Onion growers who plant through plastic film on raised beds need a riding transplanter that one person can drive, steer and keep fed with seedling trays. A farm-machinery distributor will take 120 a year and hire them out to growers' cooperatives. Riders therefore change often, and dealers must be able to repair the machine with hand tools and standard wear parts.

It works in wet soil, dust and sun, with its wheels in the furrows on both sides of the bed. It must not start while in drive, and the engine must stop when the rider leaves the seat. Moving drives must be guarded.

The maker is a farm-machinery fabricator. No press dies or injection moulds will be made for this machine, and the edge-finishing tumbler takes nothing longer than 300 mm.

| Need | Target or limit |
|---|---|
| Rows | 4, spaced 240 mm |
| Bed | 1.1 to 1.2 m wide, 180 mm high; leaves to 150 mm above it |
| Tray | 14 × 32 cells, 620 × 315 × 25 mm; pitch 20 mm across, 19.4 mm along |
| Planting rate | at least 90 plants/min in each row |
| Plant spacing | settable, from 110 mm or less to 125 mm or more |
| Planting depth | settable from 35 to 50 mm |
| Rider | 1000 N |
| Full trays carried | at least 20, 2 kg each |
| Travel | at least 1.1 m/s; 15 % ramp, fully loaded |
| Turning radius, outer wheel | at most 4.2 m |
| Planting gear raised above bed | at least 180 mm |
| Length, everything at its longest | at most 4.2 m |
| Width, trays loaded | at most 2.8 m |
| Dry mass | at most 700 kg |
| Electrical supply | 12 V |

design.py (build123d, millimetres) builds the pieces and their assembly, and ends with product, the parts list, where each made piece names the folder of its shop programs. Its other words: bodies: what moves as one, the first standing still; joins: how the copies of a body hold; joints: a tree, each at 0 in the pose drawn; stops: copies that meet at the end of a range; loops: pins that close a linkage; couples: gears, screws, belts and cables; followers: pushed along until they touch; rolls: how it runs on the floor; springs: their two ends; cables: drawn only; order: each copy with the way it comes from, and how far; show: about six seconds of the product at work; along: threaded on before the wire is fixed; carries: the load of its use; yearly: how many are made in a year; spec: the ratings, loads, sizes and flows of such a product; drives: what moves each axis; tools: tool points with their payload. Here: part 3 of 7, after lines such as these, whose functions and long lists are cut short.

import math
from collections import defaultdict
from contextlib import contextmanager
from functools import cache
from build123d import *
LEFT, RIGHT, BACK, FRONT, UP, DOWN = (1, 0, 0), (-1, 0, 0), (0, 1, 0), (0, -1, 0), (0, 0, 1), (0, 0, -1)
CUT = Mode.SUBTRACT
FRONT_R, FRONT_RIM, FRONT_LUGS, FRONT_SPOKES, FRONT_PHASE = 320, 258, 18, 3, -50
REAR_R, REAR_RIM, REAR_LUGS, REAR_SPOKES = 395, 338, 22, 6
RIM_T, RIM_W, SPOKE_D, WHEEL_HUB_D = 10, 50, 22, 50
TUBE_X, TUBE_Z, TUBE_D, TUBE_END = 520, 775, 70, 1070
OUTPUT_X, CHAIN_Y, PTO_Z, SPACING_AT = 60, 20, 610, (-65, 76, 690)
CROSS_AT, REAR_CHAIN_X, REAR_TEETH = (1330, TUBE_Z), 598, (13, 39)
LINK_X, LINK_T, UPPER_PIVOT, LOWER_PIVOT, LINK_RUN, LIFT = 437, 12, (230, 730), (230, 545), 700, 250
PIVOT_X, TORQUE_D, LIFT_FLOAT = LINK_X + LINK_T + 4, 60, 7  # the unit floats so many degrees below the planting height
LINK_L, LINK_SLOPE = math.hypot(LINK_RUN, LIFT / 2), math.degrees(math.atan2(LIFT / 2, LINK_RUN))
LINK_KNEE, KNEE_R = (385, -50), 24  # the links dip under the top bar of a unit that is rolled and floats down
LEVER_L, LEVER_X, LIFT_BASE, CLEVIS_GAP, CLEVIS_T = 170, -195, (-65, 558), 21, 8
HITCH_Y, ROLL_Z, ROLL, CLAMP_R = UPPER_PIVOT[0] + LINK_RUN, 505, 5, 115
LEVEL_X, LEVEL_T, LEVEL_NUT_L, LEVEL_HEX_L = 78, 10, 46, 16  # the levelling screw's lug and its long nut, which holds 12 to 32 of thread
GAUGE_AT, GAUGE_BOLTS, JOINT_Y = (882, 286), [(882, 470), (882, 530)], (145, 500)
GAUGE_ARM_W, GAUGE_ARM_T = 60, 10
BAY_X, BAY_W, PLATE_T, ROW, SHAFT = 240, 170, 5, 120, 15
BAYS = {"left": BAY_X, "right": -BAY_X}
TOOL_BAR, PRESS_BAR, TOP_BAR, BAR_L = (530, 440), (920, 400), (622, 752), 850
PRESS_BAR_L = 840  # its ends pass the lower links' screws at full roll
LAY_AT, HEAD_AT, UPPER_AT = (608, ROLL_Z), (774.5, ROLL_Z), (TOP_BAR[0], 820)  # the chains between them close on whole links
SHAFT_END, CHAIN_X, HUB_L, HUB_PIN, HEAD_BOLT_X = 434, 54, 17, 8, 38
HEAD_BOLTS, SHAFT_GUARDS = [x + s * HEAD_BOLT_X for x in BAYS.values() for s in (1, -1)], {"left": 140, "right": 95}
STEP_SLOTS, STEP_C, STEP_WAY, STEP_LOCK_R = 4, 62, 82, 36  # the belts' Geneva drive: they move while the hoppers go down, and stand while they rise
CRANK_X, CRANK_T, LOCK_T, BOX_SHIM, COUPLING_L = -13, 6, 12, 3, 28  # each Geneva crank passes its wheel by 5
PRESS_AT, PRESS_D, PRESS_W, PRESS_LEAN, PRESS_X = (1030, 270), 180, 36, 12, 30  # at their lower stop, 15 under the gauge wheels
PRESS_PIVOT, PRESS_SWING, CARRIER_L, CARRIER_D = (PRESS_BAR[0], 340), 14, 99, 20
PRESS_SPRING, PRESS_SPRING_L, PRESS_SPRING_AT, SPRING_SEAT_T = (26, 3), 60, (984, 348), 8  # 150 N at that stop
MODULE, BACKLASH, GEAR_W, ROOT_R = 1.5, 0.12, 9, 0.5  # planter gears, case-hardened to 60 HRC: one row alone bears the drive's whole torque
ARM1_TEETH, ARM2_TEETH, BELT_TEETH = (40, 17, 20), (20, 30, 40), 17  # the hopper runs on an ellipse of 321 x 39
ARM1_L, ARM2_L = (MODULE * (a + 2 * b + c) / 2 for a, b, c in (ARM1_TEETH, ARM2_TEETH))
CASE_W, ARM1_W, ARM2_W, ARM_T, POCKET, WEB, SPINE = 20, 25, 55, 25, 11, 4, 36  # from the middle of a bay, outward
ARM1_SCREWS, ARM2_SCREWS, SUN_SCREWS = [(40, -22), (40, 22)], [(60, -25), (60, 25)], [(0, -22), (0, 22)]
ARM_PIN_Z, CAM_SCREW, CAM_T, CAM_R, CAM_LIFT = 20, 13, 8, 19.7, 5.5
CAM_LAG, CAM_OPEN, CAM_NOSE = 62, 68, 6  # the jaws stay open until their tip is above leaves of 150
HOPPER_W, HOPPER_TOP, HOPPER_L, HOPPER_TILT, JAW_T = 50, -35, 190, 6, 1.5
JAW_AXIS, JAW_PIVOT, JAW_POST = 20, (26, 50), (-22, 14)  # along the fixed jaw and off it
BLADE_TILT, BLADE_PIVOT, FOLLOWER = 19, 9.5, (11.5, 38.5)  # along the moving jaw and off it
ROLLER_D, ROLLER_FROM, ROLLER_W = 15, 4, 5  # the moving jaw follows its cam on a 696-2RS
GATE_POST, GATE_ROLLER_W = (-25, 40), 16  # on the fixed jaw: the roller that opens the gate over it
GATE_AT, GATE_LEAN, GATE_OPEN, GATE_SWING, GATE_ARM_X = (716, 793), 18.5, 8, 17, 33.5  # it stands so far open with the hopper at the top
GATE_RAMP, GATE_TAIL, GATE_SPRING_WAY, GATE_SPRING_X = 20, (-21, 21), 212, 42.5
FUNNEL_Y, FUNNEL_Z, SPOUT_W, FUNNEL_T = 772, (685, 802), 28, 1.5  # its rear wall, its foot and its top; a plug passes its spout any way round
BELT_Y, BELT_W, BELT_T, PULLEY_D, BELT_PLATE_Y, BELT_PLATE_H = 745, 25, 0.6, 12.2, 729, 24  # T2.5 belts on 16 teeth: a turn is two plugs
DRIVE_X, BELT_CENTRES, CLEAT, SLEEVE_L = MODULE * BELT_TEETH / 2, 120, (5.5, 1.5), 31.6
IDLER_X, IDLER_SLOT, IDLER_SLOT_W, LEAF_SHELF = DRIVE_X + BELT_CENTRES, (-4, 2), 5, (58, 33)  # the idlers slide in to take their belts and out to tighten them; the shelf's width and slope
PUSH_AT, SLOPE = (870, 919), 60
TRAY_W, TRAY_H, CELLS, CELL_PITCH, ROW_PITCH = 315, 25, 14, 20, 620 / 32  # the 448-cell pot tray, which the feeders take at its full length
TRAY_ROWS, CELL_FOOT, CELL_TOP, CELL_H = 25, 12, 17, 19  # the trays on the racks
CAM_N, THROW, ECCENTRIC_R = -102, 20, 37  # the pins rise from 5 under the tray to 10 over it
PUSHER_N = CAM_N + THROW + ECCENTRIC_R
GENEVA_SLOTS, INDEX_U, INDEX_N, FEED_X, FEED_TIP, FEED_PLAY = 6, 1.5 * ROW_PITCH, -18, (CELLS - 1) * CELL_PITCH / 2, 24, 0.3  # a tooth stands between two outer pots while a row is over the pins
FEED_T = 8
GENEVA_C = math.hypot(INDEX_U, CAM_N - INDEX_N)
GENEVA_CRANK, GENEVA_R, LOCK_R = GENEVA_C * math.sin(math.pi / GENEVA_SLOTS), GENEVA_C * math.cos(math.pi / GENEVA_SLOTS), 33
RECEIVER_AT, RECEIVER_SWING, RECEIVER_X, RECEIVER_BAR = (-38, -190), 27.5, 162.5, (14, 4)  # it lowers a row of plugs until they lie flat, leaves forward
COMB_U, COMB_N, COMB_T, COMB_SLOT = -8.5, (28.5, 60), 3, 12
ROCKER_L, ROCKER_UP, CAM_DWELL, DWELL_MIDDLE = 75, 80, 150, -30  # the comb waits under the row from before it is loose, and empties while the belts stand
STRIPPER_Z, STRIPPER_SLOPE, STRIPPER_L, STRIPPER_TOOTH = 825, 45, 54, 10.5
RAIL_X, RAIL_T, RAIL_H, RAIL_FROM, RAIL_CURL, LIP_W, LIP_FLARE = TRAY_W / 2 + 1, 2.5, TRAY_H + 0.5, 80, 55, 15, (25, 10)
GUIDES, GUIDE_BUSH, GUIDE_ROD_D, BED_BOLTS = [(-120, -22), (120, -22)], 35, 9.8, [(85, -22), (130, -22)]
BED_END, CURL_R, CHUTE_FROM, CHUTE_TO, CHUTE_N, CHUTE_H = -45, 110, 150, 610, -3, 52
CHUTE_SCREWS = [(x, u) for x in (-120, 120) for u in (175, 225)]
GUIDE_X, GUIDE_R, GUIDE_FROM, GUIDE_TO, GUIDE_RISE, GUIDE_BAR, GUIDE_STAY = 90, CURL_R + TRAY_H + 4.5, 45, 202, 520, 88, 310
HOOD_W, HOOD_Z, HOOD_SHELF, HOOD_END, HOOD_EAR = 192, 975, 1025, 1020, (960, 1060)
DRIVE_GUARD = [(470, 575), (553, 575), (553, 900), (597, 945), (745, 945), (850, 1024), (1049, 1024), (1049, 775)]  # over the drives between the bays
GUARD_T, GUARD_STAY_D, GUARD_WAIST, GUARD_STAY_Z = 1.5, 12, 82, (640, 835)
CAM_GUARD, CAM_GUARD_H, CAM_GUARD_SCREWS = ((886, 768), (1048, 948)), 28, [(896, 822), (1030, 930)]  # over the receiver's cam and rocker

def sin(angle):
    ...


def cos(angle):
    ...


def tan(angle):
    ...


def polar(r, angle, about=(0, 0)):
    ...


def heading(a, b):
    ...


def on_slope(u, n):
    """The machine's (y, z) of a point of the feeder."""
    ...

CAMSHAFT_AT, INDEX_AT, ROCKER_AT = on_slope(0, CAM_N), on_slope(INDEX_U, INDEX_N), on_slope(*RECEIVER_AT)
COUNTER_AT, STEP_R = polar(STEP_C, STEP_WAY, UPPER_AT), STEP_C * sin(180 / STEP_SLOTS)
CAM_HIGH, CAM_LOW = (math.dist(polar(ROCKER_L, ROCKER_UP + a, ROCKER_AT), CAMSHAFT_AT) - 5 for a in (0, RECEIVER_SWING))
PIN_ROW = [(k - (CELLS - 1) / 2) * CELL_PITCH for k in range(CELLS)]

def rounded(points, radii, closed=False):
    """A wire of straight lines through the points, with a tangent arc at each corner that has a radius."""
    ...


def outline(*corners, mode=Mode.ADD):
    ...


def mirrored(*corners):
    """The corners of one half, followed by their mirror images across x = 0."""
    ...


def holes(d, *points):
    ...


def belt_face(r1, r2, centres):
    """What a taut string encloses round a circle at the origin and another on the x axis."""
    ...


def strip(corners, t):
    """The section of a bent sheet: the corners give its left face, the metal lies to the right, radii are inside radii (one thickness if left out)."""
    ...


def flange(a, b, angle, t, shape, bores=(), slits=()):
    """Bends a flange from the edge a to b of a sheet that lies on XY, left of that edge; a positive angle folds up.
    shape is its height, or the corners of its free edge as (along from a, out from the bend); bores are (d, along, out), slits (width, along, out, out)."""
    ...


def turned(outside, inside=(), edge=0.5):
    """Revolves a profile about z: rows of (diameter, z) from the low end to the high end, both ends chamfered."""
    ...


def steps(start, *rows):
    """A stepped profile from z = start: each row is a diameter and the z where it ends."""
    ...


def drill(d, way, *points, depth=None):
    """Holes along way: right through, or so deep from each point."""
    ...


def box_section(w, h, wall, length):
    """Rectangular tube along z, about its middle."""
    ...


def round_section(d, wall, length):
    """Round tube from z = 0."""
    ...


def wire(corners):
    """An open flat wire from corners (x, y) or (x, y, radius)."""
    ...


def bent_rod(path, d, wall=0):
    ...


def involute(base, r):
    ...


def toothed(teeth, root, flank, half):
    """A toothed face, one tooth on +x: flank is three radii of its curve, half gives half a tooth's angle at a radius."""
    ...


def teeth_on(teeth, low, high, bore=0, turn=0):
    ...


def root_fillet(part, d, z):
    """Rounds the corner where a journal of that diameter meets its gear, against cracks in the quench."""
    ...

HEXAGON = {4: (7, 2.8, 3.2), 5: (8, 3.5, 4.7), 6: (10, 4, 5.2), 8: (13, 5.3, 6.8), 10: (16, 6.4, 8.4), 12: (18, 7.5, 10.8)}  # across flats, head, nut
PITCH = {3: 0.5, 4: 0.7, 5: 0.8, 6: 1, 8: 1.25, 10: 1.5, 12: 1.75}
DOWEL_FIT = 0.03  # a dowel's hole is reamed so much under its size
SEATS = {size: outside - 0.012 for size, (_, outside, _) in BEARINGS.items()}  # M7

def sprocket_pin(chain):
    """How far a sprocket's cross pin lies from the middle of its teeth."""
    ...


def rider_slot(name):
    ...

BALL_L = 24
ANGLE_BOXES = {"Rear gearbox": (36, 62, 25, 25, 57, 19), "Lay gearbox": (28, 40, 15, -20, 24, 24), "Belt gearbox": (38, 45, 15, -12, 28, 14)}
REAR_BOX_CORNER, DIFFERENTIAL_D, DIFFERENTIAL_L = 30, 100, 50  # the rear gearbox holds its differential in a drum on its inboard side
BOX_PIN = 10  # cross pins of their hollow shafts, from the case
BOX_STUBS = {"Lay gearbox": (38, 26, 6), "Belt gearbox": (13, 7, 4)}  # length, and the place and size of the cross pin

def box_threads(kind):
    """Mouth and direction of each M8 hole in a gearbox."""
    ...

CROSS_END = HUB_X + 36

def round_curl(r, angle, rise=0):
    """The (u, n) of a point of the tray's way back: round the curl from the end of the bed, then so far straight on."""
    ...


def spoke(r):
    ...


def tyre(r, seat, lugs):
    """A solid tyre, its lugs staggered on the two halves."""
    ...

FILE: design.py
@cache
def make_front_spoke():
    return spoke(FRONT_RIM)


@cache
def make_rear_spoke():
    return spoke(REAR_RIM)


@cache
def make_front_tyre():
    return tyre(FRONT_R, FRONT_RIM, FRONT_LUGS)


@cache
def make_rear_tyre():
    return tyre(REAR_R, REAR_RIM, REAR_LUGS)


@cache
def make_front_web():
    with BuildPart() as plate:
        with BuildSketch():
            outline(*[(*polar(175, 120 * k), 18) for k in range(FRONT_SPOKES)])
            holes(WHEEL_HUB_D + 0.3, (0, 0))
            holes(26, *[polar(56, 60 + 120 * k) for k in range(FRONT_SPOKES)])
        extrude(amount=3)
    return plate.part


@cache
def make_rear_web():
    with BuildPart() as plate:
        with BuildSketch():
            outline(*[(*polar(r, 30 * k), c) for k in range(2 * REAR_SPOKES) for r, c in [((105, 10), (55, 15))[k % 2]]])
            holes(WHEEL_HUB_D + 0.3, (0, 0))
        extrude(amount=3)
    return plate.part


REAR_BOX_PIN = ANGLE_BOXES["Rear gearbox"][1] + BOX_PIN


@cache
def make_long_shaft():
    with BuildPart() as shaft:
        turned(steps(-6, (25, CROSS_AT[0] - REAR_BOX_PIN + BOX_PIN)))  # ground bar, longer than the lathe
        drill(8, LEFT, (0, 0, CHAIN_Y - sprocket_pin("10B")))
        drill(8, BACK, (0, 0, CROSS_AT[0] - REAR_BOX_PIN))
    return shaft.part


CROSS_PINS = [-REAR_CHAIN_X + sprocket_pin("10B"), TUBE_X - ANGLE_BOXES["Rear gearbox"][0] - DIFFERENTIAL_L - BOX_PIN]


@cache
def make_cross_shaft():
    with BuildPart() as shaft:
        turned(steps(-CROSS_END, (25, TUBE_X - 6)))  # from the differential to the right leg
        drill(8, LEFT, *[(0, 0, x) for x in CROSS_PINS])
    return shaft.part


# ---------------------------------------------------------------- lift and hitch

@cache
def make_lift_link():
    with BuildPart() as link:
        with BuildSketch():
            for eye, r in (((0, 0), TORQUE_D / 2 + 2), ((LINK_L, 0), 18)):
                add(Pos(eye) * Rot(0, 0, heading(eye, LINK_KNEE)) * belt_face(r, KNEE_R, math.dist(eye, LINK_KNEE)))
            holes(12, (0, 0), (LINK_L, 0))
        extrude(amount=LINK_T)
    return link.part


@cache
def make_torque_tube():
    with BuildPart() as tube:
        round_section(TORQUE_D, 6, 2 * LINK_X)
    return tube.part


@cache
def make_lift_lever():
    with BuildPart() as lever:
        with BuildSketch():
            add(belt_face(45, 20, LEVER_L))
            holes(TORQUE_D + 0.3, (0, 0))
            holes(12, (LEVER_L, 0))
        extrude(amount=LINK_T)
    return lever.part


@cache
def make_lever_cheek():
    with BuildPart() as cheek:  # with the lever it is a clevis for the ram's eye
        with BuildSketch():
            add(belt_face(45, 20, LEVER_L))
            holes(TORQUE_D + 0.3, (0, 0))
            holes(16.2, (LEVER_L, 0))
        extrude(amount=CLEVIS_T)
    return cheek.part


REAR_PIVOTS = [(HITCH_Y, z - LIFT / 2) for _, z in (UPPER_PIVOT, LOWER_PIVOT)]


@cache
def make_hitch_post():
    with BuildPart() as post:
        with BuildSketch():
            outline((890, 670, 8), (890, 580, 20), (865, 555, 20), (865, 445, 20), (900, 385, 20), (962, 385, 30), (962, 670, 8))
            holes(18, *REAR_PIVOTS)
            holes(10, *GAUGE_BOLTS)
        extrude(amount=10)
    return post.part


@cache
def make_gauge_arm():
    with BuildPart() as arm:  # its slots set the planting depth
        with BuildSketch():
            add(Pos(GAUGE_AT) * Rot(0, 0, 90) * belt_face(22, GAUGE_ARM_W / 2, GAUGE_BOLTS[1][1] + 3 - GAUGE_AT[1]))
            holes(12.2, GAUGE_AT)
            with Locations(*GAUGE_BOLTS):
                SlotCenterToCenter(30, 11, rotation=90, mode=CUT)
        extrude(amount=GAUGE_ARM_T)
    return arm.part


@cache
def make_hitch_tube():
    with BuildPart() as tube:
        box_section(60, 60, 4, 2 * PIVOT_X)
        drill(30.25, LEFT, (0, 0, 0))
    return tube.part


ROLL_FRONT, ROLL_FACE = 770, HITCH_Y - 40


@cache
def make_roll_pin():
    length = HITCH_Y + 30 - ROLL_FRONT + 0.5
    with BuildPart() as pin:
        turned(steps(0, (30, length)), edge=1)
        drill(12, DOWN, (0, 0, length), depth=30)
    return pin.part


@cache
def make_roll_lug():
    with BuildPart() as lug:
        with BuildSketch():
            outline(*mirrored((40, -30, 8), (40, CLAMP_R + 25, 15)))
            holes(30.2, (0, 0))
            SlotArc(Edge.make_circle(CLAMP_R, start_angle=90.2 - ROLL, end_angle=89.8 + ROLL), 13, mode=CUT)
        extrude(amount=10)
    return lug.part

LEVEL_AT, LEVEL_CLIP, LEVEL_HEX = (ROLL_FACE + 15 + BALL_L / 2, ROLL_Z + CLAMP_R), LEVEL_T + 1.5, HEXAGON[12][0]
LEVEL_TURN = round(360 * CLAMP_R * sin(ROLL) / PITCH[12], -1)  # degrees of the nut, from level to the end of the roll


@cache
def make_levelling_lug():
    y, z = LEVEL_AT
    with BuildPart() as lug:  # it stands on the hitch tube
        with BuildSketch():
            outline((HITCH_Y - 22, ROLL_Z + 30), (HITCH_Y + 22, ROLL_Z + 30), (y + 19, z + 19, 12), (y - 19, z + 19, 12), (y - 19, z - 19, 20))
            holes(12.5, LEVEL_AT)
        extrude(amount=LEVEL_T)
    return lug.part


@cache
def make_levelling_nut():
    with BuildPart() as nut:  # its journal turns in the lug, under a DIN 6799 9
        turned(steps(-LEVEL_NUT_L, (20, LEVEL_HEX_L - LEVEL_NUT_L), (22, 0), (12, LEVEL_CLIP), (9, LEVEL_CLIP + 1.15), (12, LEVEL_CLIP + 5)))
        with BuildSketch(Plane.XY.offset(-LEVEL_NUT_L)):
            Circle(LEVEL_HEX)
            RegularPolygon(LEVEL_HEX / 2, 6, major_radius=False, mode=CUT)
        extrude(amount=LEVEL_HEX_L, mode=CUT)
        drill(12, UP, (0, 0, -LEVEL_NUT_L), depth=38)
    return nut.part


# ---------------------------------------------------------------- planter frame

GAP = BAY_X - BAY_W - PLATE_T  # half the room between the bays
PLANTER_SHAFTS = [LAY_AT, UPPER_AT, CAMSHAFT_AT, INDEX_AT, ROCKER_AT]


def bay_plate(*front):
    """The sketch of a plate at the side of a bay; front is its edge from the feeder down to the tool bar."""
    y, z = PRESS_BAR
    with BuildSketch() as sketch:
        outline((872, z - 30, 20), (y - 20, PRESS_PIVOT[1] - 18, 14), (y + 20, PRESS_PIVOT[1] - 18, 14), (y + 20, z - 20.1), (y - 20, z - 20.1), (y - 20, z + 20.1), (y + 20, z + 20.1), (y + 20, z + 32),
                (ROLL_FACE, z + 40, 8), (ROLL_FACE, 718, 60), (1054, 760, 10), (1054, 1030, 60), (*on_slope(290, -85), 10), (*on_slope(250, 10), 10), *front)
        outline((665, 430, 15), (758, 420, 15), (758, 562, 15), (845, 562, 15), (845, 772, 30), (665, 772, 15), (665, 718, 15), (632, 680, 20), (632, 565, 20), (665, 525, 20), mode=CUT)
        with Locations(TOOL_BAR):
            RectangleRounded(50.25, 50.25, 6, mode=CUT)
        with Locations(TOP_BAR):
            RectangleRounded(40.25, 40.25, 6, mode=CUT)
        holes(SHAFT + 2, *PLANTER_SHAFTS)
        holes(6.6, *[on_slope(*p) for p in BED_BOLTS])
        holes(5, HOOD_EAR)
        holes(12.5, PRESS_PIVOT, GATE_AT)
        holes(6, GATE_ANCHOR)
    return sketch.sketch


@cache
def make_side_plate():
    with BuildPart() as plate:
        with BuildSketch():
            add(bay_plate((*on_slope(70, 25), 20), (745, 970, 20), (588, 850, 30), (548, 660, 60), (548, 540, 40), (492, 490, 20), (492, 402, 15)))
            outline((795, 868, 8), (840, 812, 8), (885, 864, 8), (840, 925, 8), mode=CUT)
            holes(8, *CAM_GUARD_SCREWS)
        extrude(amount=PLATE_T)
    return plate.part


GUARD_STAYS = [(DRIVE_GUARD[k][0] + s * (GUARD_T + GUARD_STAY_D / 2), z) for k, s, z in zip((1, -1), (1, -1), GUARD_STAY_Z)]


@cache
def make_middle_plate():
    with BuildPart() as plate:  # the two are also the walls of the guard round the drives
        with BuildSketch():
            add(bay_plate((905, 1028, 20), (848, 1028, 10), (743, 949, 10), (595, 949, 10), (549, 902, 10), (549, 579, 5), (468, 579, 8), (468, 470, 20), (492, 402, 15)))
            holes(SHAFT + 2, COUNTER_AT)
            holes(6.6, *GUARD_STAYS)
            add([rider_slot("upper"), rider_slot("cam")], mode=CUT)
        extrude(amount=PLATE_T)
    return plate.part


@cache
def make_drive_guard():
    foot, head, rear = DRIVE_GUARD[4:7]
    slope = heading(foot, head)
    start = polar(30, slope, foot)
    with BuildPart() as guard:  # its waist passes between the hoods, and its visor covers the rear universal joint
        with BuildSketch():
            strip(DRIVE_GUARD, GUARD_T)
        extrude(amount=GAP - 2, both=True)
        for s in (1, -1):
            with BuildSketch(Plane.XY.offset(s * GUARD_WAIST / 2)):
                outline(polar(10, slope - 90, start), (rear[0] - 20, start[1]), (rear[0] - 20, rear[1] + 10), polar(100, slope + 90, start))
            extrude(amount=s * GAP, mode=CUT)
    return guard.part


@cache
def make_guard_stay():
    with BuildPart() as bar:
        Cylinder(GUARD_STAY_D / 2, 2 * GAP)
        for s in (1, -1):
            drill(6, (0, 0, -s), (0, 0, s * GAP), depth=14)
    return bar.part


@cache
def make_cam_guard():
    (y0, z0), (y1, z1) = CAM_GUARD
    corners = [Vector(y0, z0), Vector(y1, z0), Vector(y1, z1), Vector(y0, z1)]
    with BuildPart() as guard:
        with BuildSketch():
            outline(*[(c.X, c.Y) for c in corners])
            holes(9, *CAM_GUARD_SCREWS)
        extrude(amount=GUARD_T)
        for a, b in zip(corners, corners[1:] + corners[:1]):
            relief = (b - a).normalized() * GUARD_T
            flange(a + relief, b - relief, -90, GUARD_T, CAM_GUARD_H - GUARD_T - 1)
    return guard.part


@cache
def make_tool_bar():
    with BuildPart() as bar:
        box_section(50, 50, 3, BAR_L)
        drill(16.25, BACK, *[(0, 0, x) for x in HEAD_BOLTS])
    return bar.part


@cache
def make_crush_tube():
    with BuildPart() as tube:  # it carries a bolt's load through the tool bar
        round_section(16, 2.5, 50)
    return tube.part


@cache
def make_short_crush_tube():
    with BuildPart() as tube:  # likewise through the top bar
        round_section(14, 2.5, 40)
    return tube.part


BOX_BOLTS = [x + DRIVE_X - mouth[0] for x in BAYS.values() for mouth, _ in box_threads("Belt gearbox")[:2]]


@cache
def make_top_bar():
    with BuildPart() as bar:
        box_section(40, 40, 3, BAR_L)
        drill(14.25, BACK, *[(0, 0, x) for x in BOX_BOLTS])
    return bar.part


@cache
def make_press_bar():
    with BuildPart() as bar:
        box_section(40, 40, 3, PRESS_BAR_L)
    return bar.part


def shaft_guard(name):
    with BuildPart() as tube:  # round the upper shaft, from the inner side plate to its gearbox
        round_section(40, 2, SHAFT_GUARDS[name])
    return tube.part


@cache
def make_left_shaft_guard():
    return shaft_guard("left")


@cache
def make_right_shaft_guard():
    return shaft_guard("right")


@cache
def make_gearbox_seat():
    with BuildPart() as plate:
        with BuildSketch():
            Rectangle(2 * GAP, 94)
            holes(9, *[mouth[:2] for mouth, _ in box_threads("Lay gearbox")])
        extrude(amount=6)
    return plate.part


@cache
def make_roll_web():
    with BuildPart() as plate:
        with BuildSketch():
            Rectangle(2 * GAP, 90)
            holes(45.3, (0, 0))
        extrude(amount=8)
    return plate.part


@cache
def make_clamp_plate():
    with BuildPart() as plate:
        with BuildSketch():
            outline(*mirrored((GAP, -45), (GAP, CLAMP_R + 25)))
            holes(45.3, (0, 0))
            holes(12, (0, CLAMP_R))
        extrude(amount=12)
    return plate.part


@cache
def make_roll_sleeve():
    length = ROLL_FACE - ROLL_FRONT
    with BuildPart() as sleeve:
        turned(steps(0, (45, length)), steps(0, (34, length)))
    return sleeve.part


def idler_slots():
    near, far = IDLER_SLOT
    return [Pos(s * (IDLER_X + (near + far) / 2), 0) * SlotCenterToCenter(far - near, IDLER_SLOT_W, mode=Mode.PRIVATE) for s in (1, -1)]


@cache
def make_belt_plate():
    with BuildPart() as plate:
        with BuildSketch():
            Rectangle(2 * BAY_W, BELT_PLATE_H)
            holes(14, (-DRIVE_X, 0), (DRIVE_X, 0))
            add(idler_slots(), mode=CUT)
        extrude(amount=10)
    return plate.part


@cache
def make_leaf_shelf():
    with BuildPart() as shelf:  # the leaves slide along it, so that each plug leaves the belt root first
        with BuildSketch():
            outline(*mirrored((IDLER_X + 12, 0), (IDLER_X + 12, LEAF_SHELF[0], 10)))
        extrude(amount=1.5)
    return shelf.part


def flap_y(z):
    """Where the face of a shut gate lies at that height."""
    return GATE_AT[0] + (CARRIER_D / 2 + FUNNEL_T - (z - GATE_AT[1]) * sin(GATE_LEAN)) / cos(GATE_LEAN)


@cache
def make_drop_funnel():
    low, high = FUNNEL_Z
    corners, gaps = mirrored((SPOUT_W / 2 - FUNNEL_T, low), (BAY_W - ROW - 1.92 * FUNNEL_T, high)), {low: 0.3, high: 2}  # the shut gate rests on the foot of its walls
    with BuildPart() as funnel:  # three walls of the cup in which a plug waits, upright, for its hopper; the gate is the fourth
        with BuildSketch():
            outline(*corners)
        extrude(amount=FUNNEL_T)
        for a, b in (corners[:2], corners[2:]):
            flange(a, b, 90, FUNNEL_T, [(along, FUNNEL_Y - FUNNEL_T - flap_y(z) - gaps[z], 1) for along, (_, z) in ((0, a), (math.dist(a, b), b))])
    return funnel.part


@cache
def make_gate_flap():
    half, length = SPOUT_W / 2 + FUNNEL_T + 1, 118
    with BuildPart() as flap:  # from its sleeve down to the foot of the funnel
        with BuildSketch():
            outline(*mirrored((half, -length, 2), (half, 8 - length), (CARRIER_L / 2 - 1, -2), (CARRIER_L / 2 - 1, 5, 2)))
        extrude(amount=FUNNEL_T)
    return flap.part


@cache
def make_gate_arm():
    flat = [polar(along, GATE_RAMP + 90, GATE_TOUCH) for along in (16, -33)]
    on_flap = [polar(along, GATE_LEAN - 90, polar(CARRIER_D / 2, GATE_LEAN)) for along in (10, 78)]
    with BuildPart() as arm:  # about the gate's rod; the rising hopper's roller runs up its ramp, so that the plug is let go at one point of the stroke at any speed
        with BuildSketch():
            outline((0, 0), *on_flap, (*flat[0], 3), (*flat[1], 25), (50, -154, 60), (28, -192, 6), (14, -184, 6), (32, -140, 30),
                    (-16, -8, 15), (GATE_TAIL[0] - 12, GATE_TAIL[1] + 3, 6), (GATE_TAIL[0] + 2, GATE_TAIL[1] + 12, 6), (0, CARRIER_D / 2 + 4))
            holes(CARRIER_D + 0.1, (0, 0))
            holes(6, GATE_TAIL)
        extrude(amount=3)
    return arm.part


GUIDE_D = 8


def return_guide_path():
    leg = lambda x, *at: Vector(x, *round_curl(GUIDE_R, *at))
    bow = rounded([leg(x, GUIDE_TO, rise) for x, rise in ((GUIDE_X, 0), (GUIDE_X, GUIDE_RISE), (-GUIDE_X, GUIDE_RISE), (-GUIDE_X, 0))], [0, 50, 50, 0])
    curls = [Edge.make_three_point_arc(*(leg(s * GUIDE_X, a) for a in (GUIDE_FROM, (GUIDE_FROM + GUIDE_TO) / 2, GUIDE_TO)[::s])) for s in (1, -1)]
    return Wire([curls[0], *bow.edges(), curls[1]])


@cache
def make_return_guide():
    with BuildPart() as guide:
        bent_rod(return_guide_path(), GUIDE_D)
    return guide.part


@cache
def make_guide_bar():
    with BuildPart() as bar:
        Cylinder(6, 2 * BAY_W)
    return bar.part


GUIDE_STAY_PATH = wire(mirrored((BAY_W - GUIDE_D / 2, 90), (BAY_W - GUIDE_D / 2, 0, 16)))


@cache
def make_guide_stay():
    with BuildPart() as stay:
        bent_rod(GUIDE_STAY_PATH, GUIDE_D)
    return stay.part


PRESS_REACH = (PRESS_PIVOT[0] - PRESS_AT[0], (PRESS_PIVOT[1] - PRESS_AT[1] - 3 * sin(PRESS_LEAN)) / cos(PRESS_LEAN))  # from the axle to the pivot, in the leaning arm


@cache
def make_press_arm():
    with BuildPart() as arm:
        with BuildSketch():
            add(Rot(0, 0, heading((0, 0), PRESS_REACH)) * belt_face(17, 17, math.hypot(*PRESS_REACH)))
            holes(12.2, (0, 0))
            holes(CARRIER_D + 1.8, PRESS_REACH)
        extrude(amount=6)
    return arm.part


@cache
def make_press_sleeve():
    with BuildPart() as sleeve:
        turned(steps(-CARRIER_L / 2, (CARRIER_D, CARRIER_L / 2)), steps(-CARRIER_L / 2, (14, CARRIER_L / 2)))
    return sleeve.part


@cache
def make_press_lever():
    (y, z), (seat_y, seat_z), front, rear = PRESS_PIVOT, PRESS_SPRING_AT, PRESS_BAR[0] - 20, (PRESS_BAR[0] + 20, PRESS_BAR[1] - 8)
    horn = polar(math.dist(PRESS_PIVOT, rear), heading(PRESS_PIVOT, rear) - PRESS_SWING, PRESS_PIVOT)
    with BuildPart() as lever:  # its horns meet the press bar at both ends of the swing, and its tongue seats the spring
        with BuildSketch():
            outline((front - 14, z - 16, 14), (seat_y + 16, z - 10, 8), (seat_y + 16, seat_z), (seat_y + 9, seat_z), (seat_y + 7, seat_z + 12, 3), (seat_y - 7, seat_z + 12, 3), (seat_y - 9, seat_z),
                    (horn[0] + 14, seat_z, 2), (horn[0] + 10, horn[1], 4), horn, (horn[0], z + 22, 5), (front, z + 22, 5), (front, rear[1] + 4), (front - 14, rear[1] + 4, 6))
            holes(CARRIER_D + 0.2, PRESS_PIVOT)
        extrude(amount=6)
    return lever.part


@cache
def make_spring_seat():
    with BuildPart() as plate:
        with BuildSketch():
            outline(*mirrored((20, PRESS_BAR[0] - 14), (20, PRESS_SPRING_AT[0] + 14, 10)))
            holes(9, (0, PRESS_SPRING_AT[0]))
        extrude(amount=SPRING_SEAT_T)
    return plate.part


@cache
def make_spring_cap():
    height = PRESS_BAR[1] + 20 - PRESS_SPRING_AT[1] - PRESS_SPRING_L
    with BuildPart() as cap:
        turned(steps(-8, (19, 0), (28, height)), steps(-8, (8, height)))
    return cap.part


@cache
def make_press_spring():
    with BuildPart() as spring:
        round_section(*PRESS_SPRING, PRESS_SPRING_L)
    return spring.part


PRESS_ROD_PIN = BAY_X + BAY_W + PLATE_T + 2.5


@cache
def make_press_rod():
    with BuildPart() as bar:
        turned(steps(-BAR_L / 2, (12, BAR_L / 2)), edge=0.8)
        drill(4, BACK, (0, 0, -PRESS_ROD_PIN), (0, 0, PRESS_ROD_PIN))
    return bar.part


@cache
def make_press_spacer():
    with BuildPart() as tube:  # between the two carriers of a bay
        round_section(16, 1.5, 2 * ROW - CARRIER_L - 1)
    return tube.part


CLIP_Z = PRESS_W + 3.5


@cache
def make_stub_axle():
    with BuildPart() as axle:  # the groove takes a DIN 6799 9
        turned(steps(-6, (12, 0), (18, 2), (12, CLIP_Z), (9, CLIP_Z + 1.15), (12, CLIP_Z + 4)), edge=0.3)
    return axle.part


DISH_T, GAUGE_T, DISH_HOLE = 1.5, 3, 22.2
DISH = [(0, 0), (PRESS_D / 2 - DISH_T, 0, 8), (PRESS_D / 2 - DISH_T - (PRESS_W - 3) * tan(PRESS_LEAN), PRESS_W - 3)]  # a cone, so that the leaning tread lies flat on the film
GAUGE_DISH = [(0, 0), (PRESS_D / 2 - GAUGE_T, 0, 8), (PRESS_D / 2 - GAUGE_T, PRESS_W - 3)]


def dish(line, t):
    with BuildPart() as wheel:
        with BuildSketch(Plane.XZ):
            strip(line, t)
        revolve(axis=Axis.Z)
        drill(DISH_HOLE, UP, (0, 0))
    return wheel.part


@cache
def make_wheel_dish():
    return dish(DISH, DISH_T)


@cache
def make_gauge_wheel():
    return dish(GAUGE_DISH, GAUGE_T)


@cache
def make_dish_hub():
    with BuildPart() as hub:
        turned(steps(0, (22, 3), (30, 8), (22, PRESS_W)), steps(0, (14, PRESS_W)))
    return hub.part


def planter_shaft(pins, left=BAR_L / 2):
    """Ground bar along the machine's x, with cross holes at (x, angle)."""
    with BuildPart() as shaft:
        turned(steps(-BAR_L / 2, (SHAFT, left)), edge=0.8)
        for x, angle in pins:
            drill(4, (cos(angle), sin(angle), 0), (0, 0, x))
    return shaft.part


SMALL_PIN, OUTER_PLATE = sprocket_pin("06B"), BAY_X + BAY_W + PLATE_T
FEED_PIN, CRANK_PIN, ROCKER_X = FEED_X - FEED_T / 2 - HUB_PIN, OUTER_PLATE + 0.5 + HUB_L - HUB_PIN, OUTER_PLATE + 5.5
SPROCKET_SHIFT = -5  # of a head's chain, so that the sprockets' hubs clear its plates
LAY_PINS = [(x + SPROCKET_SHIFT + SMALL_PIN, 90) for x in BAYS.values()] + [(CHAIN_X - SMALL_PIN, 90), (-ANGLE_BOXES["Lay gearbox"][0] - BOX_PIN, 90)]
UPPER_PINS = [(x + DRIVE_X + ANGLE_BOXES["Belt gearbox"][0] + BOX_PIN, 90) for x in BAYS.values()] + [(6 + HUB_PIN, 90)]
COUNTER_PINS = [CHAIN_X - SMALL_PIN, SMALL_PIN - CHAIN_X, CRANK_X - HUB_PIN]
CAM_PINS = [(x + 5 + HUB_PIN, 0) for x in BAYS.values()] + [(SMALL_PIN - CHAIN_X, 0), (CRANK_X - HUB_PIN, 0), (CRANK_PIN, 0), (HUB_PIN - OUTER_PLATE - 0.5 - HUB_L, 0)]
COLLAR_X = BAY_X + BAY_W - 2.5 - HUB_L  # the index shaft's collars, 0.5 from the flanges of its outer bushes
INDEX_PINS = [*(x + s * FEED_PIN for x in BAYS.values() for s in (1, -1)), COLLAR_X + HUB_PIN, -COLLAR_X - HUB_PIN, 3 + HUB_PIN]
RECEIVER_PINS = [(x + s * (RECEIVER_X - HUB_PIN), SLOPE) for x in BAYS.values() for s in (1, -1)] + [(ROCKER_X + HUB_PIN, SLOPE)]


@cache
def make_lay_shaft():
    return planter_shaft(LAY_PINS)


@cache
def make_upper_shaft():
    return planter_shaft(UPPER_PINS)


@cache
def make_countershaft():
    with BuildPart() as shaft:
        turned(steps(-GAP - PLATE_T, (SHAFT, GAP + PLATE_T)), edge=0.8)
        drill(4, BACK, *[(0, 0, x) for x in COUNTER_PINS])
    return shaft.part


@cache
def make_camshaft():
    with BuildPart() as shaft:
        turned(steps(-SHAFT_END, (SHAFT, SHAFT_END)), edge=0.8)
        drill(4, LEFT, *[(0, 0, x) for x, _ in CAM_PINS])
    return shaft.part


@cache
def make_index_shaft():
    return planter_shaft([(x, SLOPE + 90) for x in INDEX_PINS])


@cache
def make_receiver_shaft():
    return planter_shaft(RECEIVER_PINS, ROCKER_X + HUB_L)


@cache
def make_shaft_hub():
    with BuildPart() as hub:  # the spigot is welded into a plate that lies under z = 0
        turned(steps(-5, (20, 0), (28, HUB_L)), steps(-5, (SHAFT + 0.03, HUB_L)))
        drill(4, LEFT, (0, 0, HUB_PIN))
    return hub.part


# ---------------------------------------------------------------- planting heads

def centres_of(teeth):
    """Where the three gears of an arm stand along it."""
    return 0, MODULE * (teeth[0] + teeth[1]) / 2, MODULE * (teeth[0] + 2 * teeth[1] + teeth[2]) / 2


def gear_room(teeth):
    return MODULE * (teeth / 2 + 1) + 1


def arm_face(teeth):
    return belt_face(max(gear_room(teeth[0]) + 3.5, 22), max(gear_room(teeth[2]) + 3.5, 22), centres_of(teeth)[2])


def spine_face(teeth):
    return belt_face(SPINE / 2, SPINE / 2, centres_of(teeth)[2])


def planter_arm(teeth, bores, screws, pin_at):
    """A gear case on z = 0 with a spine on its back; bores are the diameters at its three gears."""
    with BuildPart() as arm:
        extrude(arm_face(teeth), POCKET + WEB, dir=UP)
        extrude(spine_face(teeth), ARM_T, dir=UP)
        for x, count, d in zip(centres_of(teeth), teeth, bores):
            drill(2 * gear_room(count), UP, (x, 0, 0), depth=POCKET)
            drill(d, UP, (x, 0))
        drill(4, UP, *screws)
        drill(4, BACK, (pin_at, 0, ARM_PIN_Z))
    return arm.part


CAM_SCREWS = [polar(CAM_SCREW, h * CAM_LAG + a, (ARM2_L, 0)) for h in (1, -1) for a in (90, -90)]  # a pair for each hand
ARM1_BORES, ARM2_BORES = (SHAFT + 0.03, 8 - DOWEL_FIT, 20), (12.03, 8 - DOWEL_FIT, SHAFT + 2)


@cache
def make_first_arm():
    return planter_arm(ARM1_TEETH, ARM1_BORES, ARM1_SCREWS, 0)


@cache
def make_second_arm():
    with BuildPart() as arm:
        add(planter_arm(ARM2_TEETH, ARM2_BORES, ARM2_SCREWS, 0))
        drill(4, UP, *CAM_SCREWS)
    return arm.part


def arm_cover(teeth, screws):
    with BuildPart() as cover:
        with BuildSketch():
            add(arm_face(teeth))
            holes(2 * gear_room(teeth[0]) - 1, (0, 0))
            holes(4.5, *screws)
        extrude(amount=1)
    return cover.part


@cache
def make_first_cover():
    return arm_cover(ARM1_TEETH, ARM1_SCREWS)


@cache
def make_second_cover():
    return arm_cover(ARM2_TEETH, ARM2_SCREWS)


SUNK = 2.24  # a countersink, in diameters of its screw


def countersink(d, z, *points):
    """Clearance holes for ISO 10642 screws, their heads flush with z."""
    drill(d + 0.5, UP, *points)
    for x, y in points:
        add(Solid.make_cone(0, SUNK * d / 2, SUNK * d / 2, Plane((x, y, z - SUNK * d / 2))), mode=CUT)


SUN_T, SUN_COLLAR, IDLER_BORE = ARM1_W + GEAR_W - CASE_W, 55, 10


@cache
def make_sun_gear():
    with BuildPart() as gear:  # seat for a 6002; the seal sits on its plain collar
        teeth_on(ARM1_TEETH[0], SUN_T - GEAR_W, SUN_T, 26)
        round_section(SUN_COLLAR, (SUN_COLLAR - 26) / 2, SUN_T - GEAR_W)
        drill(SEATS["6002"], DOWN, (0, 0, SUN_T), depth=9)
        countersink(4, SUN_T, *SUN_SCREWS)
    return gear.part


@cache
def make_first_idler():
    with BuildPart() as gear:
        teeth_on(ARM1_TEETH[1], 0, POCKET - 0.6, IDLER_BORE)
    return gear.part


@cache
def make_second_idler():
    with BuildPart() as gear:
        teeth_on(ARM2_TEETH[1], 0, POCKET - 0.6, IDLER_BORE)
    return gear.part


PLANET_D, SECOND_SUN_SEAT, SECOND_SUN_FOOT, SECOND_SUN_TOP = 12, 20.06, POCKET - 0.8, ARM2_W - ARM1_W + POCKET - 0.2


@cache
def make_planet_shaft():
    low = SECOND_SUN_FOOT - 0.2 - GEAR_W
    with BuildPart() as shaft:  # z runs from the first arm's cover
        teeth_on(ARM1_TEETH[2], low, low + GEAR_W, turn=180 / ARM1_TEETH[2])
        turned([(PLANET_D, low + 1), (PLANET_D, ARM2_W - ARM1_W + ARM_T - 0.5), (PLANET_D - 1, ARM2_W - ARM1_W + ARM_T)], edge=0)
        root_fillet(shaft, PLANET_D, low + GEAR_W)
        drill(4, BACK, (0, 0, ARM2_W - ARM1_W + ARM_PIN_Z))
    return shaft.part


@cache
def make_second_sun():
    with BuildPart() as gear:  # pressed into the first arm, it holds the planet shaft's two bushes; its ground seat ends in a relief
        turned([(19, SECOND_SUN_FOOT), *steps(SECOND_SUN_FOOT + 1, (SECOND_SUN_SEAT, ARM_T - 1.5), (19.5, ARM_T), (24, SECOND_SUN_TOP - GEAR_W))], edge=0)
        teeth_on(ARM2_TEETH[0], SECOND_SUN_TOP - GEAR_W, SECOND_SUN_TOP)
        root_fillet(gear, 24, SECOND_SUN_TOP - GEAR_W)
        drill(PLANET_D + 2, UP, (0, 0))
    return gear.part


HOPPER_IN = ROW - HOPPER_W / 2  # the hopper's inner cheek
HOPPER_HUB = HOPPER_IN - (ARM2_W + ARM_T + CAM_T + 0.2)


@cache
def make_hopper_shaft():
    low, top = POCKET - 0.2 - GEAR_W, HOPPER_IN + 1 - ARM2_W
    with BuildPart() as shaft:  # z runs from the second arm's cover
        teeth_on(ARM2_TEETH[2], low, low + GEAR_W)
        turned([(SHAFT, low + 1), (SHAFT, top - 0.5), (SHAFT - 1, top)], edge=0)
        root_fillet(shaft, SHAFT, low + GEAR_W)
        drill(4, BACK, (0, 0, HOPPER_IN - HOPPER_HUB / 2 - ARM2_W))
    return shaft.part


def dwell_cam(base, top, dwell, nose):
    """A cam whose dwell lies on +x; a round nose and a straight flank lead down from each end of it to the base circle."""
    flank = dwell / 2 + math.degrees(math.acos((base - nose) / (top - nose)))
    edges = [Edge.make_three_point_arc(*[polar(r, a) for a in angles]) for r, angles in ((top, (-dwell / 2, 0, dwell / 2)), (base, (flank, 180, -flank)))]
    for s in (1, -1):
        arc = [polar(nose, s * a, polar(top - nose, s * dwell / 2)) for a in (dwell / 2, (dwell / 2 + flank) / 2, flank)]
        edges += [Edge.make_three_point_arc(*arc), Edge.make_line(arc[2], polar(base, s * flank))]
    face = Face(Wire(edges))
    return face if face.normal_at().Z > 0 else -face


CAM_FACE, CAM_BORE, CAM_HOLES = dwell_cam(CAM_R, CAM_R + CAM_LIFT, CAM_OPEN, CAM_NOSE), SHAFT + 0.5, [(0, -CAM_SCREW), (0, CAM_SCREW)]


@cache
def make_jaw_cam():
    with BuildPart() as cam:
        with BuildSketch():
            add(CAM_FACE)
            holes(CAM_BORE, (0, 0))
        extrude(amount=CAM_T)
        countersink(4, CAM_T, *CAM_HOLES)
    return cam.part


@cache
def make_hopper_hub():
    with BuildPart() as hub:
        turned(steps(-HOPPER_HUB, (28, 0), (20, JAW_T)), steps(-HOPPER_HUB, (SHAFT + 0.03, JAW_T)), edge=0.3)
        drill(4, BACK, (0, 0, -HOPPER_HUB / 2))
    return hub.part


def cheeks(start, end, half, shape, bores):
    """Folds up both sides of a jaw; shape and bores are given as (x, z)."""
    for a, b, y in ((start, end, -half), (end, start, half)):
        spot = lambda x, z, *r: (abs(x - a), z - 2 * JAW_T, *r)
        flange((a, y), (b, y), 90, JAW_T, [spot(*c) for c in shape][::1 if y < 0 else -1], [(d, *spot(*p)) for d, p in bores])


@cache
def make_fixed_jaw():
    half, taper = HOPPER_W / 2 - 2 * JAW_T, HOPPER_L - 25
    with BuildPart() as jaw:
        with BuildSketch():
            outline((HOPPER_TOP, -half), (taper, -half), (HOPPER_L - 8, -10), (HOPPER_L + 2, 0, 1), (HOPPER_L - 8, 10), (taper, half), (HOPPER_TOP, half))  # the point pierces the film
        extrude(amount=JAW_T)
        cheeks(HOPPER_TOP, taper, half, [(HOPPER_TOP, 56, 4), (JAW_PIVOT[0], 56, 6), (taper, 8.5, 2)], [(20.2, (0, JAW_AXIS)), (6.2, JAW_PIVOT), (4.2, JAW_POST), (4.2, GATE_POST)])
    return jaw.part


@cache
def make_moving_jaw():
    half = HOPPER_W / 2 + 0.3 - JAW_T
    with BuildPart() as jaw:
        with BuildSketch():
            outline((-60, -half), (40, -half), (145, -20), (171, -6, 2), (171, 6, 2), (145, 20), (40, half), (-60, half))
        extrude(amount=JAW_T)
        cheeks(-60, 40, half, [(-60, 21, 4), (-4, 21, 4), (FOLLOWER[0] - 5, 46, 5), (FOLLOWER[0] + 7, 46, 5), (40, 11, 3)], [(6.2, (0, BLADE_PIVOT)), (4.2, FOLLOWER)])
    return jaw.part


JAW_SPAN = HOPPER_W + 2 * (JAW_T + 0.3)


@cache
def make_jaw_pin():
    with BuildPart() as pin:  # the groove takes a DIN 6799 5
        turned(steps(-JAW_SPAN - 3, (6, -JAW_SPAN - 0.95), (5, -JAW_SPAN - 0.2), (6, 0), (10, 2)), edge=0.3)
    return pin.part


ROLLER_CLIP, GATE_CLIP = ROLLER_FROM + ROLLER_W + 0.05, GATE_ROLLER_W + 0.4


@cache
def make_roller_post():
    with BuildPart() as post:  # the groove takes a DIN 6799 5; its tip passes the second arm by 2.3
        turned(steps(-JAW_T, (4, 0), (8, ROLLER_FROM), (5.98, ROLLER_CLIP), (5, ROLLER_CLIP + 0.8), (5.98, ROLLER_CLIP + 1.85)), edge=0.2)
    return post.part


@cache
def make_jaw_post():
    with BuildPart() as post:  # the wide groove takes the loop of the spring; the narrow one a DIN 6799 5, where it carries the gate's roller
        turned(steps(-JAW_T, (4, 0), (6, 5), (4.5, 8), (6, GATE_CLIP), (5, GATE_CLIP + 0.8), (6, GATE_CLIP + 2.4)), edge=0.3)
    return post.part


@cache
def make_gate_roller():
    with BuildPart() as roller:  # its neck clears the moving jaw
        turned(steps(0, (10, 3), (ROLLER_D, GATE_ROLLER_W)), steps(0, (6.2, GATE_ROLLER_W)), edge=0.3)
    return roller.part


@cache
def make_spring_anchor():
    with BuildPart() as pin:  # DIN 1469, about its neck
        turned(steps(-12.5, (6, -0.8), (4.4, 0.8), (6, 3.5)), edge=0.4)
    return pin.part


FOLLOWER_AT = polar(FOLLOWER[1] - BLADE_PIVOT, -90 - BLADE_TILT, polar(FOLLOWER[0], -BLADE_TILT, JAW_PIVOT))
JAW_SPRING, JAW_SPRING_L = (9, 1.2), math.dist(FOLLOWER_AT, JAW_POST) - 6
GATE_ROLLER_AT = polar(GATE_POST[1] - JAW_AXIS, 180 - HOPPER_TILT, polar(GATE_POST[0], -90 - HOPPER_TILT, (HEAD_AT[0], HEAD_AT[1] + ARM1_L + ARM2_L)))
GATE_TOUCH = polar(-ROLLER_D / 2, GATE_RAMP, polar(math.dist(GATE_AT, GATE_ROLLER_AT), heading(GATE_AT, GATE_ROLLER_AT) + GATE_OPEN))  # on the gate's arm
GATE_HOOK = polar(math.hypot(*GATE_TAIL), heading((0, 0), GATE_TAIL) - GATE_OPEN, GATE_AT)
GATE_ANCHOR = polar(JAW_SPRING_L + 6, GATE_SPRING_WAY, GATE_HOOK)


@cache
def make_jaw_spring():
    with BuildPart() as spring:
        round_section(*JAW_SPRING, JAW_SPRING_L)
    return spring.part


HEAD_FOOT = TOOL_BAR[1] - 25


@cache
def make_head_plate():
    with BuildPart() as plate:
        with BuildSketch():
            outline((557, HEAD_FOOT), (640, HEAD_FOOT), (815, 468, 35), (815, 545, 35), (700, 545, 20), (670, 562, 15), (640, 562, 15), (585, 540, 25), (557, 500, 10))
            holes(SHAFT + 3, LAY_AT, HEAD_AT)
            holes(4, *[(HEAD_AT[0] + y, HEAD_AT[1]) for _, y in SUN_SCREWS])
            add(rider_slot("head"), mode=CUT)
        extrude(amount=6)
    return plate.part


@cache
def make_head_foot():
    with BuildPart() as plate:
        with BuildSketch():
            outline(*mirrored((55, -25, 8), (55, 25, 8), (28, 115, 8)))
            holes(10, (-HEAD_BOLT_X, 0), (HEAD_BOLT_X, 0))
        extrude(amount=10)
    return plate.part


@cache
def make_head_shaft():
    with BuildPart() as shaft:
        turned(steps(-ARM1_W - ARM_T, (SHAFT, ARM1_W + ARM_T)), edge=0.8)
        drill(4, LEFT, *[(0, 0, s * (ARM1_W + ARM_PIN_Z)) for s in (1, -1)])
        drill(4, BACK, (0, 0, SPROCKET_SHIFT + SMALL_PIN))
    return shaft.part


# ---------------------------------------------------------------- cross belts

BELT_MIDDLE, BELT_BOX_PIN = BELT_Y - BELT_PLATE_Y, UPPER_AT[0] + ANGLE_BOXES["Belt gearbox"][1] + BOX_STUBS["Belt gearbox"][1] - BELT_PLATE_Y
COUPLING_PINS = (BELT_BOX_PIN, BELT_BOX_PIN + COUPLING_L - 12)
BELT_GEAR_Z, PULLEY_FROM, PULLEY_END = -10.2 - GEAR_W, BELT_MIDDLE - BELT_W / 2 - 1.5, BELT_MIDDLE + BELT_W / 2 + 1.5
PULLEY_RIMS = [(PULLEY_D + 1.8, PULLEY_FROM + 1.2), (PULLEY_D, PULLEY_END - 1.2), (PULLEY_D + 1.8, PULLEY_END)]  # they keep the belt on its track


@cache
def make_pulley_shaft():
    with BuildPart() as shaft:  # z runs from the back of the belt plate; the pulley is pressed on to a knurl
        turned(steps(COUPLING_PINS[1] - 6, (12, PULLEY_FROM), (6.02, PULLEY_FROM + 18)))
        drill(4, LEFT, (0, 0, COUPLING_PINS[1]), (0, 0, BELT_GEAR_Z - 6))
    return shaft.part


@cache
def make_belt_coupling():
    low = COUPLING_PINS[0] - 6
    with BuildPart() as coupling:  # Oldham: it takes up 2 of offset between the gearbox and the belt plate
        turned(steps(low, (25, low + 11.5), (24, low + COUPLING_L - 11.5), (25, low + COUPLING_L)), steps(low, (12.03, low + COUPLING_L)))
        drill(4, LEFT, *[(0, 0, z) for z in COUPLING_PINS])
    return coupling.part


@cache
def make_drive_pulley():
    with BuildPart() as pulley:
        turned(steps(PULLEY_FROM, *PULLEY_RIMS), steps(PULLEY_FROM, (6, PULLEY_END)), edge=0.3)
    return pulley.part


@cache
def make_idle_pulley():
    with BuildPart() as pulley:  # toothed like the drive pulley, so that a belt of 280 closes on centres of 120
        turned(steps(1.1, *PULLEY_RIMS[:2], (PULLEY_D + 1.8, SLEEVE_L - 1.1)), steps(1.1, (6.1, SLEEVE_L - 1.1)), edge=0.3)
    return pulley.part


@cache
def make_belt_gear():
    with BuildPart() as gear:
        teeth_on(BELT_TEETH, 0, GEAR_W)
        turned([(20, -12), (21, -11.5), (21, 0)], edge=0)
        drill(12.03, UP, (0, 0))
        drill(4, LEFT, (0, 0, -6))
    return gear.part

@cache
def make_cross_belt():
    r, first = PULLEY_D / 2 + BELT_T, CELL_PITCH - DRIVE_X
    run = [first + CELL_PITCH * k for k in range(BELT_CENTRES // CELL_PITCH)]
    with BuildPart() as belt:  # a pocket for each plug, between cleats; timed so that they stand between the comb's slots when it empties
        with BuildSketch():
            add(belt_face(r, r, BELT_CENTRES))
            for half in (Location(), Pos(BELT_CENTRES, 0) * Rot(0, 0, 180)):
                with Locations(*[half * Pos(x, 0) * Rot(0, 0, 90) for x in run], half * Pos(BELT_CENTRES, 0) * Rot(0, 0, 90 - math.degrees(first / r))):
                    Rectangle(r + CLEAT[0], CLEAT[1], align=(Align.MIN, Align.CENTER))
            add(belt_face(PULLEY_D / 2, PULLEY_D / 2, BELT_CENTRES), mode=CUT)
        extrude(amount=BELT_W / 2, both=True)
    return belt.part


@cache
def make_stripper_comb():
    half, foot, tooth = IDLER_X + 9, STRIPPER_Z - UPPER_AT[1], STRIPPER_TOOTH / 2
    teeth = [corner for x in PIN_ROW for corner in ((half + x - tooth, 2), (half + x - tooth, STRIPPER_L, 1), (half + x + tooth, STRIPPER_L, 1), (half + x + tooth, 2))]
    with BuildPart() as comb:  # the receiver sinks through its teeth, and the plugs slide down their slits on to the belts; it is their rear fence too
        with BuildSketch():
            outline(*mirrored((half, -14, 3), (half, foot)))
            add(idler_slots(), mode=CUT)
        extrude(amount=2)
        flange((half, foot), (-half, foot), 90 - STRIPPER_SLOPE, 2, [(0, 2), *teeth, (2 * half, 2)], slits=[(5, half + x, 6, STRIPPER_L - 6) for x in PIN_ROW])
    return comb.part


# ---------------------------------------------------------------- feeders

@cache
def make_feeder_bed():
    edge, (low, high) = BAY_W - 6, (BED_BOLTS[0][0] - 15, BED_BOLTS[1][0] + 15)
    with BuildPart() as bed:
        with BuildSketch():
            outline(*mirrored((RAIL_X + RAIL_T, BED_END, 2), (RAIL_X + RAIL_T, low - 12), (edge, low - 8), (edge, high), (150, high + 3), (150, CHUTE_SCREWS[1][1] + 20, 5)))
            holes(7, *[(x, 0) for x in PIN_ROW])
            with Locations((-FEED_X, INDEX_U), (FEED_X, INDEX_U)):
                RectangleRounded(FEED_T + 4, 44, 2, mode=CUT)
        extrude(amount=3)
        for a, b, x in ((low, high, edge), (high, low, -edge)):
            flange((x, a), (x, b), -90, 3, 28, [(6.6, abs(u - a), -n - 6) for u, n in BED_BOLTS])
        countersink(4, 3, *CHUTE_SCREWS, *GUIDES)
    return bed.part


def rail_line(n, *start):
    """The tray's way at that height over the bed: down the slope and into the curl."""
    r = CURL_R + n
    return [*start, (BED_END - r * tan(RAIL_CURL / 2), n, r), round_curl(r, RAIL_CURL, 5)]


@cache
def make_tray_rail():
    with BuildPart() as rail:  # it keeps the tray's cells in line with the pins
        with BuildSketch():
            outline(*rail_line(RAIL_H, (RAIL_FROM - 2, RAIL_H)), *rail_line(0, (RAIL_FROM + 20, 0))[::-1])
        extrude(amount=RAIL_T)
    return rail.part


@cache
def make_rail_lip():
    with BuildPart() as lip:  # its flared mouth takes a fresh tray; it holds the tray on the feed teeth and down against the pins
        with BuildSketch():
            strip(rail_line(RAIL_H, (RAIL_FROM + LIP_FLARE[0], RAIL_H + LIP_FLARE[1]), (RAIL_FROM, RAIL_H, 4)), 2)
        extrude(amount=LIP_W)
    return lip.part


GUIDE_L = 2 * THROW + GUIDE_BUSH - (PUSHER_N + 10) + 0.2
PUSHER_SPRING, PUSHER_SPRING_L = (17, 1.2), -3 - (PUSHER_N + 10)


@cache
def make_guide_rod():
    with BuildPart() as bar:  # its faced end is screwed to the bed; its play in the bush covers the spacing of the two
        turned(steps(0, (GUIDE_ROD_D, GUIDE_L - 3)))
        drill(6, UP, (0, 0, 0), depth=16)
        drill(4, DOWN, (0, 0, GUIDE_L - 3), depth=21)
    return bar.part


@cache
def make_pusher_plate():
    with BuildPart() as plate:
        with BuildSketch():
            outline(*mirrored((15, -24, 4), (25, -10, 5), (90, -10, 8), (102, -37, 8), (140, -37, 8), (140, 7, 4), (120, 7), (112, 10), (25, 10, 5), (15, 24, 4)))
            holes(5 - DOWEL_FIT, *[(x, 0) for x in PIN_ROW])
            holes(14, *GUIDES)
        extrude(amount=10)
    return plate.part


@cache
def make_pusher_spring():
    with BuildPart() as spring:
        round_section(*PUSHER_SPRING, PUSHER_SPRING_L)
    return spring.part


@cache
def make_eccentric():
    with BuildPart() as disc:
        turned(steps(-5, (2 * ECCENTRIC_R, 5)))
        drill(20.25, UP, (-THROW, 0))
    return disc.part


@cache
def make_feed_wheel():
    pitch, flank = GENEVA_SLOTS * ROW_PITCH / 2 / math.pi, heading((0, 0), (CELL_H, (CELL_TOP - CELL_FOOT) / 2))
    base, thick = pitch * cos(flank), ROW_PITCH - CELL_FOOT - 2 * (pitch + INDEX_N) * tan(flank) - 2 * FEED_PLAY
    half = lambda r: math.degrees(thick / 2 / pitch) + involute(base, pitch) - involute(base, r)
    with BuildPart() as wheel:  # involute teeth that run between the tray's outer pots as in a rack; a sixth of a turn is one row
        with BuildSketch():
            add(toothed(GENEVA_SLOTS, 15, [base, (base + FEED_TIP) / 2, FEED_TIP], half))
            holes(20.2, (0, 0))
        extrude(amount=FEED_T)
    return wheel.part


@cache
def make_geneva_wheel():
    with BuildPart() as wheel:
        with BuildSketch():
            Circle(GENEVA_R)
            with PolarLocations(GENEVA_C, GENEVA_SLOTS):
                Circle(LOCK_R + 0.25, mode=CUT)
            with PolarLocations(GENEVA_C - GENEVA_CRANK + 25, GENEVA_SLOTS, start_angle=180 / GENEVA_SLOTS):
                SlotCenterToCenter(52, 10.7, mode=CUT)
            holes(20.2, (0, 0))
        extrude(amount=5)
    return wheel.part


@cache
def make_geneva_crank():
    with BuildPart() as crank:
        with BuildSketch():
            add(belt_face(22, 12, GENEVA_CRANK))
            holes(20.2, (0, 0))
            holes(10 - DOWEL_FIT, (GENEVA_CRANK, 0))
        extrude(amount=CRANK_T)
    return crank.part


@cache
def make_geneva_lock():
    with BuildPart() as disc:
        with BuildSketch():
            Circle(LOCK_R)
            holes(2 * GENEVA_R + 2, (GENEVA_C, 0))
            SlotCenterPoint((15, 0), (0, 0), SHAFT + 0.4, mode=CUT)
        extrude(amount=LOCK_T)
    return disc.part


@cache
def make_step_wheel():
    with BuildPart() as wheel:  # a quarter of a turn moves all four belts by one pocket
        with BuildSketch():
            Circle(STEP_R)
            with PolarLocations(STEP_C, STEP_SLOTS):
                Circle(STEP_LOCK_R + 0.25, mode=CUT)
            with PolarLocations(STEP_C - STEP_R + 20, STEP_SLOTS, start_angle=180 / STEP_SLOTS):
                SlotCenterToCenter(40, 8.6, mode=CUT)
            holes(20.2, (0, 0))
        extrude(amount=8)
    return wheel.part


@cache
def make_step_crank():
    with BuildPart() as crank:  # two pins, as it turns at half the planters' speed
        with BuildSketch():
            with PolarLocations(0, 2):
                add(belt_face(22, 9, STEP_R))
            holes(20.2, (0, 0))
            holes(8 - DOWEL_FIT, (STEP_R, 0), (-STEP_R, 0))
        extrude(amount=CRANK_T)
    return crank.part


@cache
def make_step_lock():
    with BuildPart() as disc:
        with BuildSketch():
            Circle(STEP_LOCK_R)
            holes(2 * STEP_R + 2, (STEP_C, 0), (-STEP_C, 0))
            holes(SHAFT + 0.4, (0, 0))
        extrude(amount=LOCK_T)
    return disc.part


BAR_AT = (COMB_U - COMB_T - RECEIVER_BAR[0] / 2, COMB_N[0] + RECEIVER_BAR[1] / 2)


@cache
def make_receiver():
    with BuildPart() as bar:  # the comb's back, between the two arms
        with BuildSketch():
            Rectangle(2 * RECEIVER_X, RECEIVER_BAR[0])
        extrude(amount=RECEIVER_BAR[1])
    return bar.part


@cache
def make_receiver_comb():
    root, tip = COMB_N[0] + RECEIVER_BAR[1], COMB_N[1]
    with BuildPart() as comb:  # the pins push each plug, 16 across, along a slot that cradles it
        with BuildSketch():
            outline(*mirrored((PIN_ROW[-1] + 14, COMB_N[0]), (PIN_ROW[-1] + 14, tip, 2)))
            with Locations(*[(x, 0) for x in PIN_ROW]):
                outline(*mirrored((COMB_SLOT / 2, root, 0.5), (COMB_SLOT / 2, tip + 1)), mode=CUT)
        extrude(amount=COMB_T)
    return comb.part


@cache
def make_receiver_arm():
    with BuildPart() as arm:
        with BuildSketch():
            add(belt_face(17, 10, math.dist(RECEIVER_AT, BAR_AT)))
            holes(20.2, (0, 0))
        extrude(amount=5)
    return arm.part


@cache
def make_receiver_rocker():
    with BuildPart() as rocker:
        with BuildSketch():
            add(belt_face(17, 11, ROCKER_L))
            holes(20.2, (0, 0))
            holes(10 - DOWEL_FIT, (ROCKER_L, 0))
        extrude(amount=5)
    return rocker.part


@cache
def make_receiver_cam():
    half = CAM_DWELL / 2
    flank = (CAM_LOW + CAM_HIGH * cos(half)) / (1 + cos(half))
    centres = {s: polar(CAM_HIGH - flank, s * half) for s in (1, -1)}
    with BuildPart() as cam:  # its dwell lies on +x; the receiver's weight keeps the rocker on it
        with BuildSketch():
            with BuildLine():
                ThreePointArc(*[polar(CAM_HIGH, a) for a in (-half, 0, half)])
                for s, centre in centres.items():
                    ThreePointArc(*[polar(flank, s * a, centre) for a in (half, 120, 180)])
                Line(*[polar(flank, 180, centre) for centre in centres.values()])
            make_face()
            holes(20.2, (0, 0))
        extrude(amount=5)
    return cam.part


CHUTE_RIBS, CHUTE_BEADS = (-135, -95, -32, 32, 95, 135), [(130, 255), (50, 592)]
CHUTE_CORNERS = [[(s * x, u) for x, u in ((190, 475), (190, CHUTE_TO + 20), (35, CHUTE_TO + 20))] for s in (1, -1)]  # its head tapers and is open, so that a whole tray lies flat
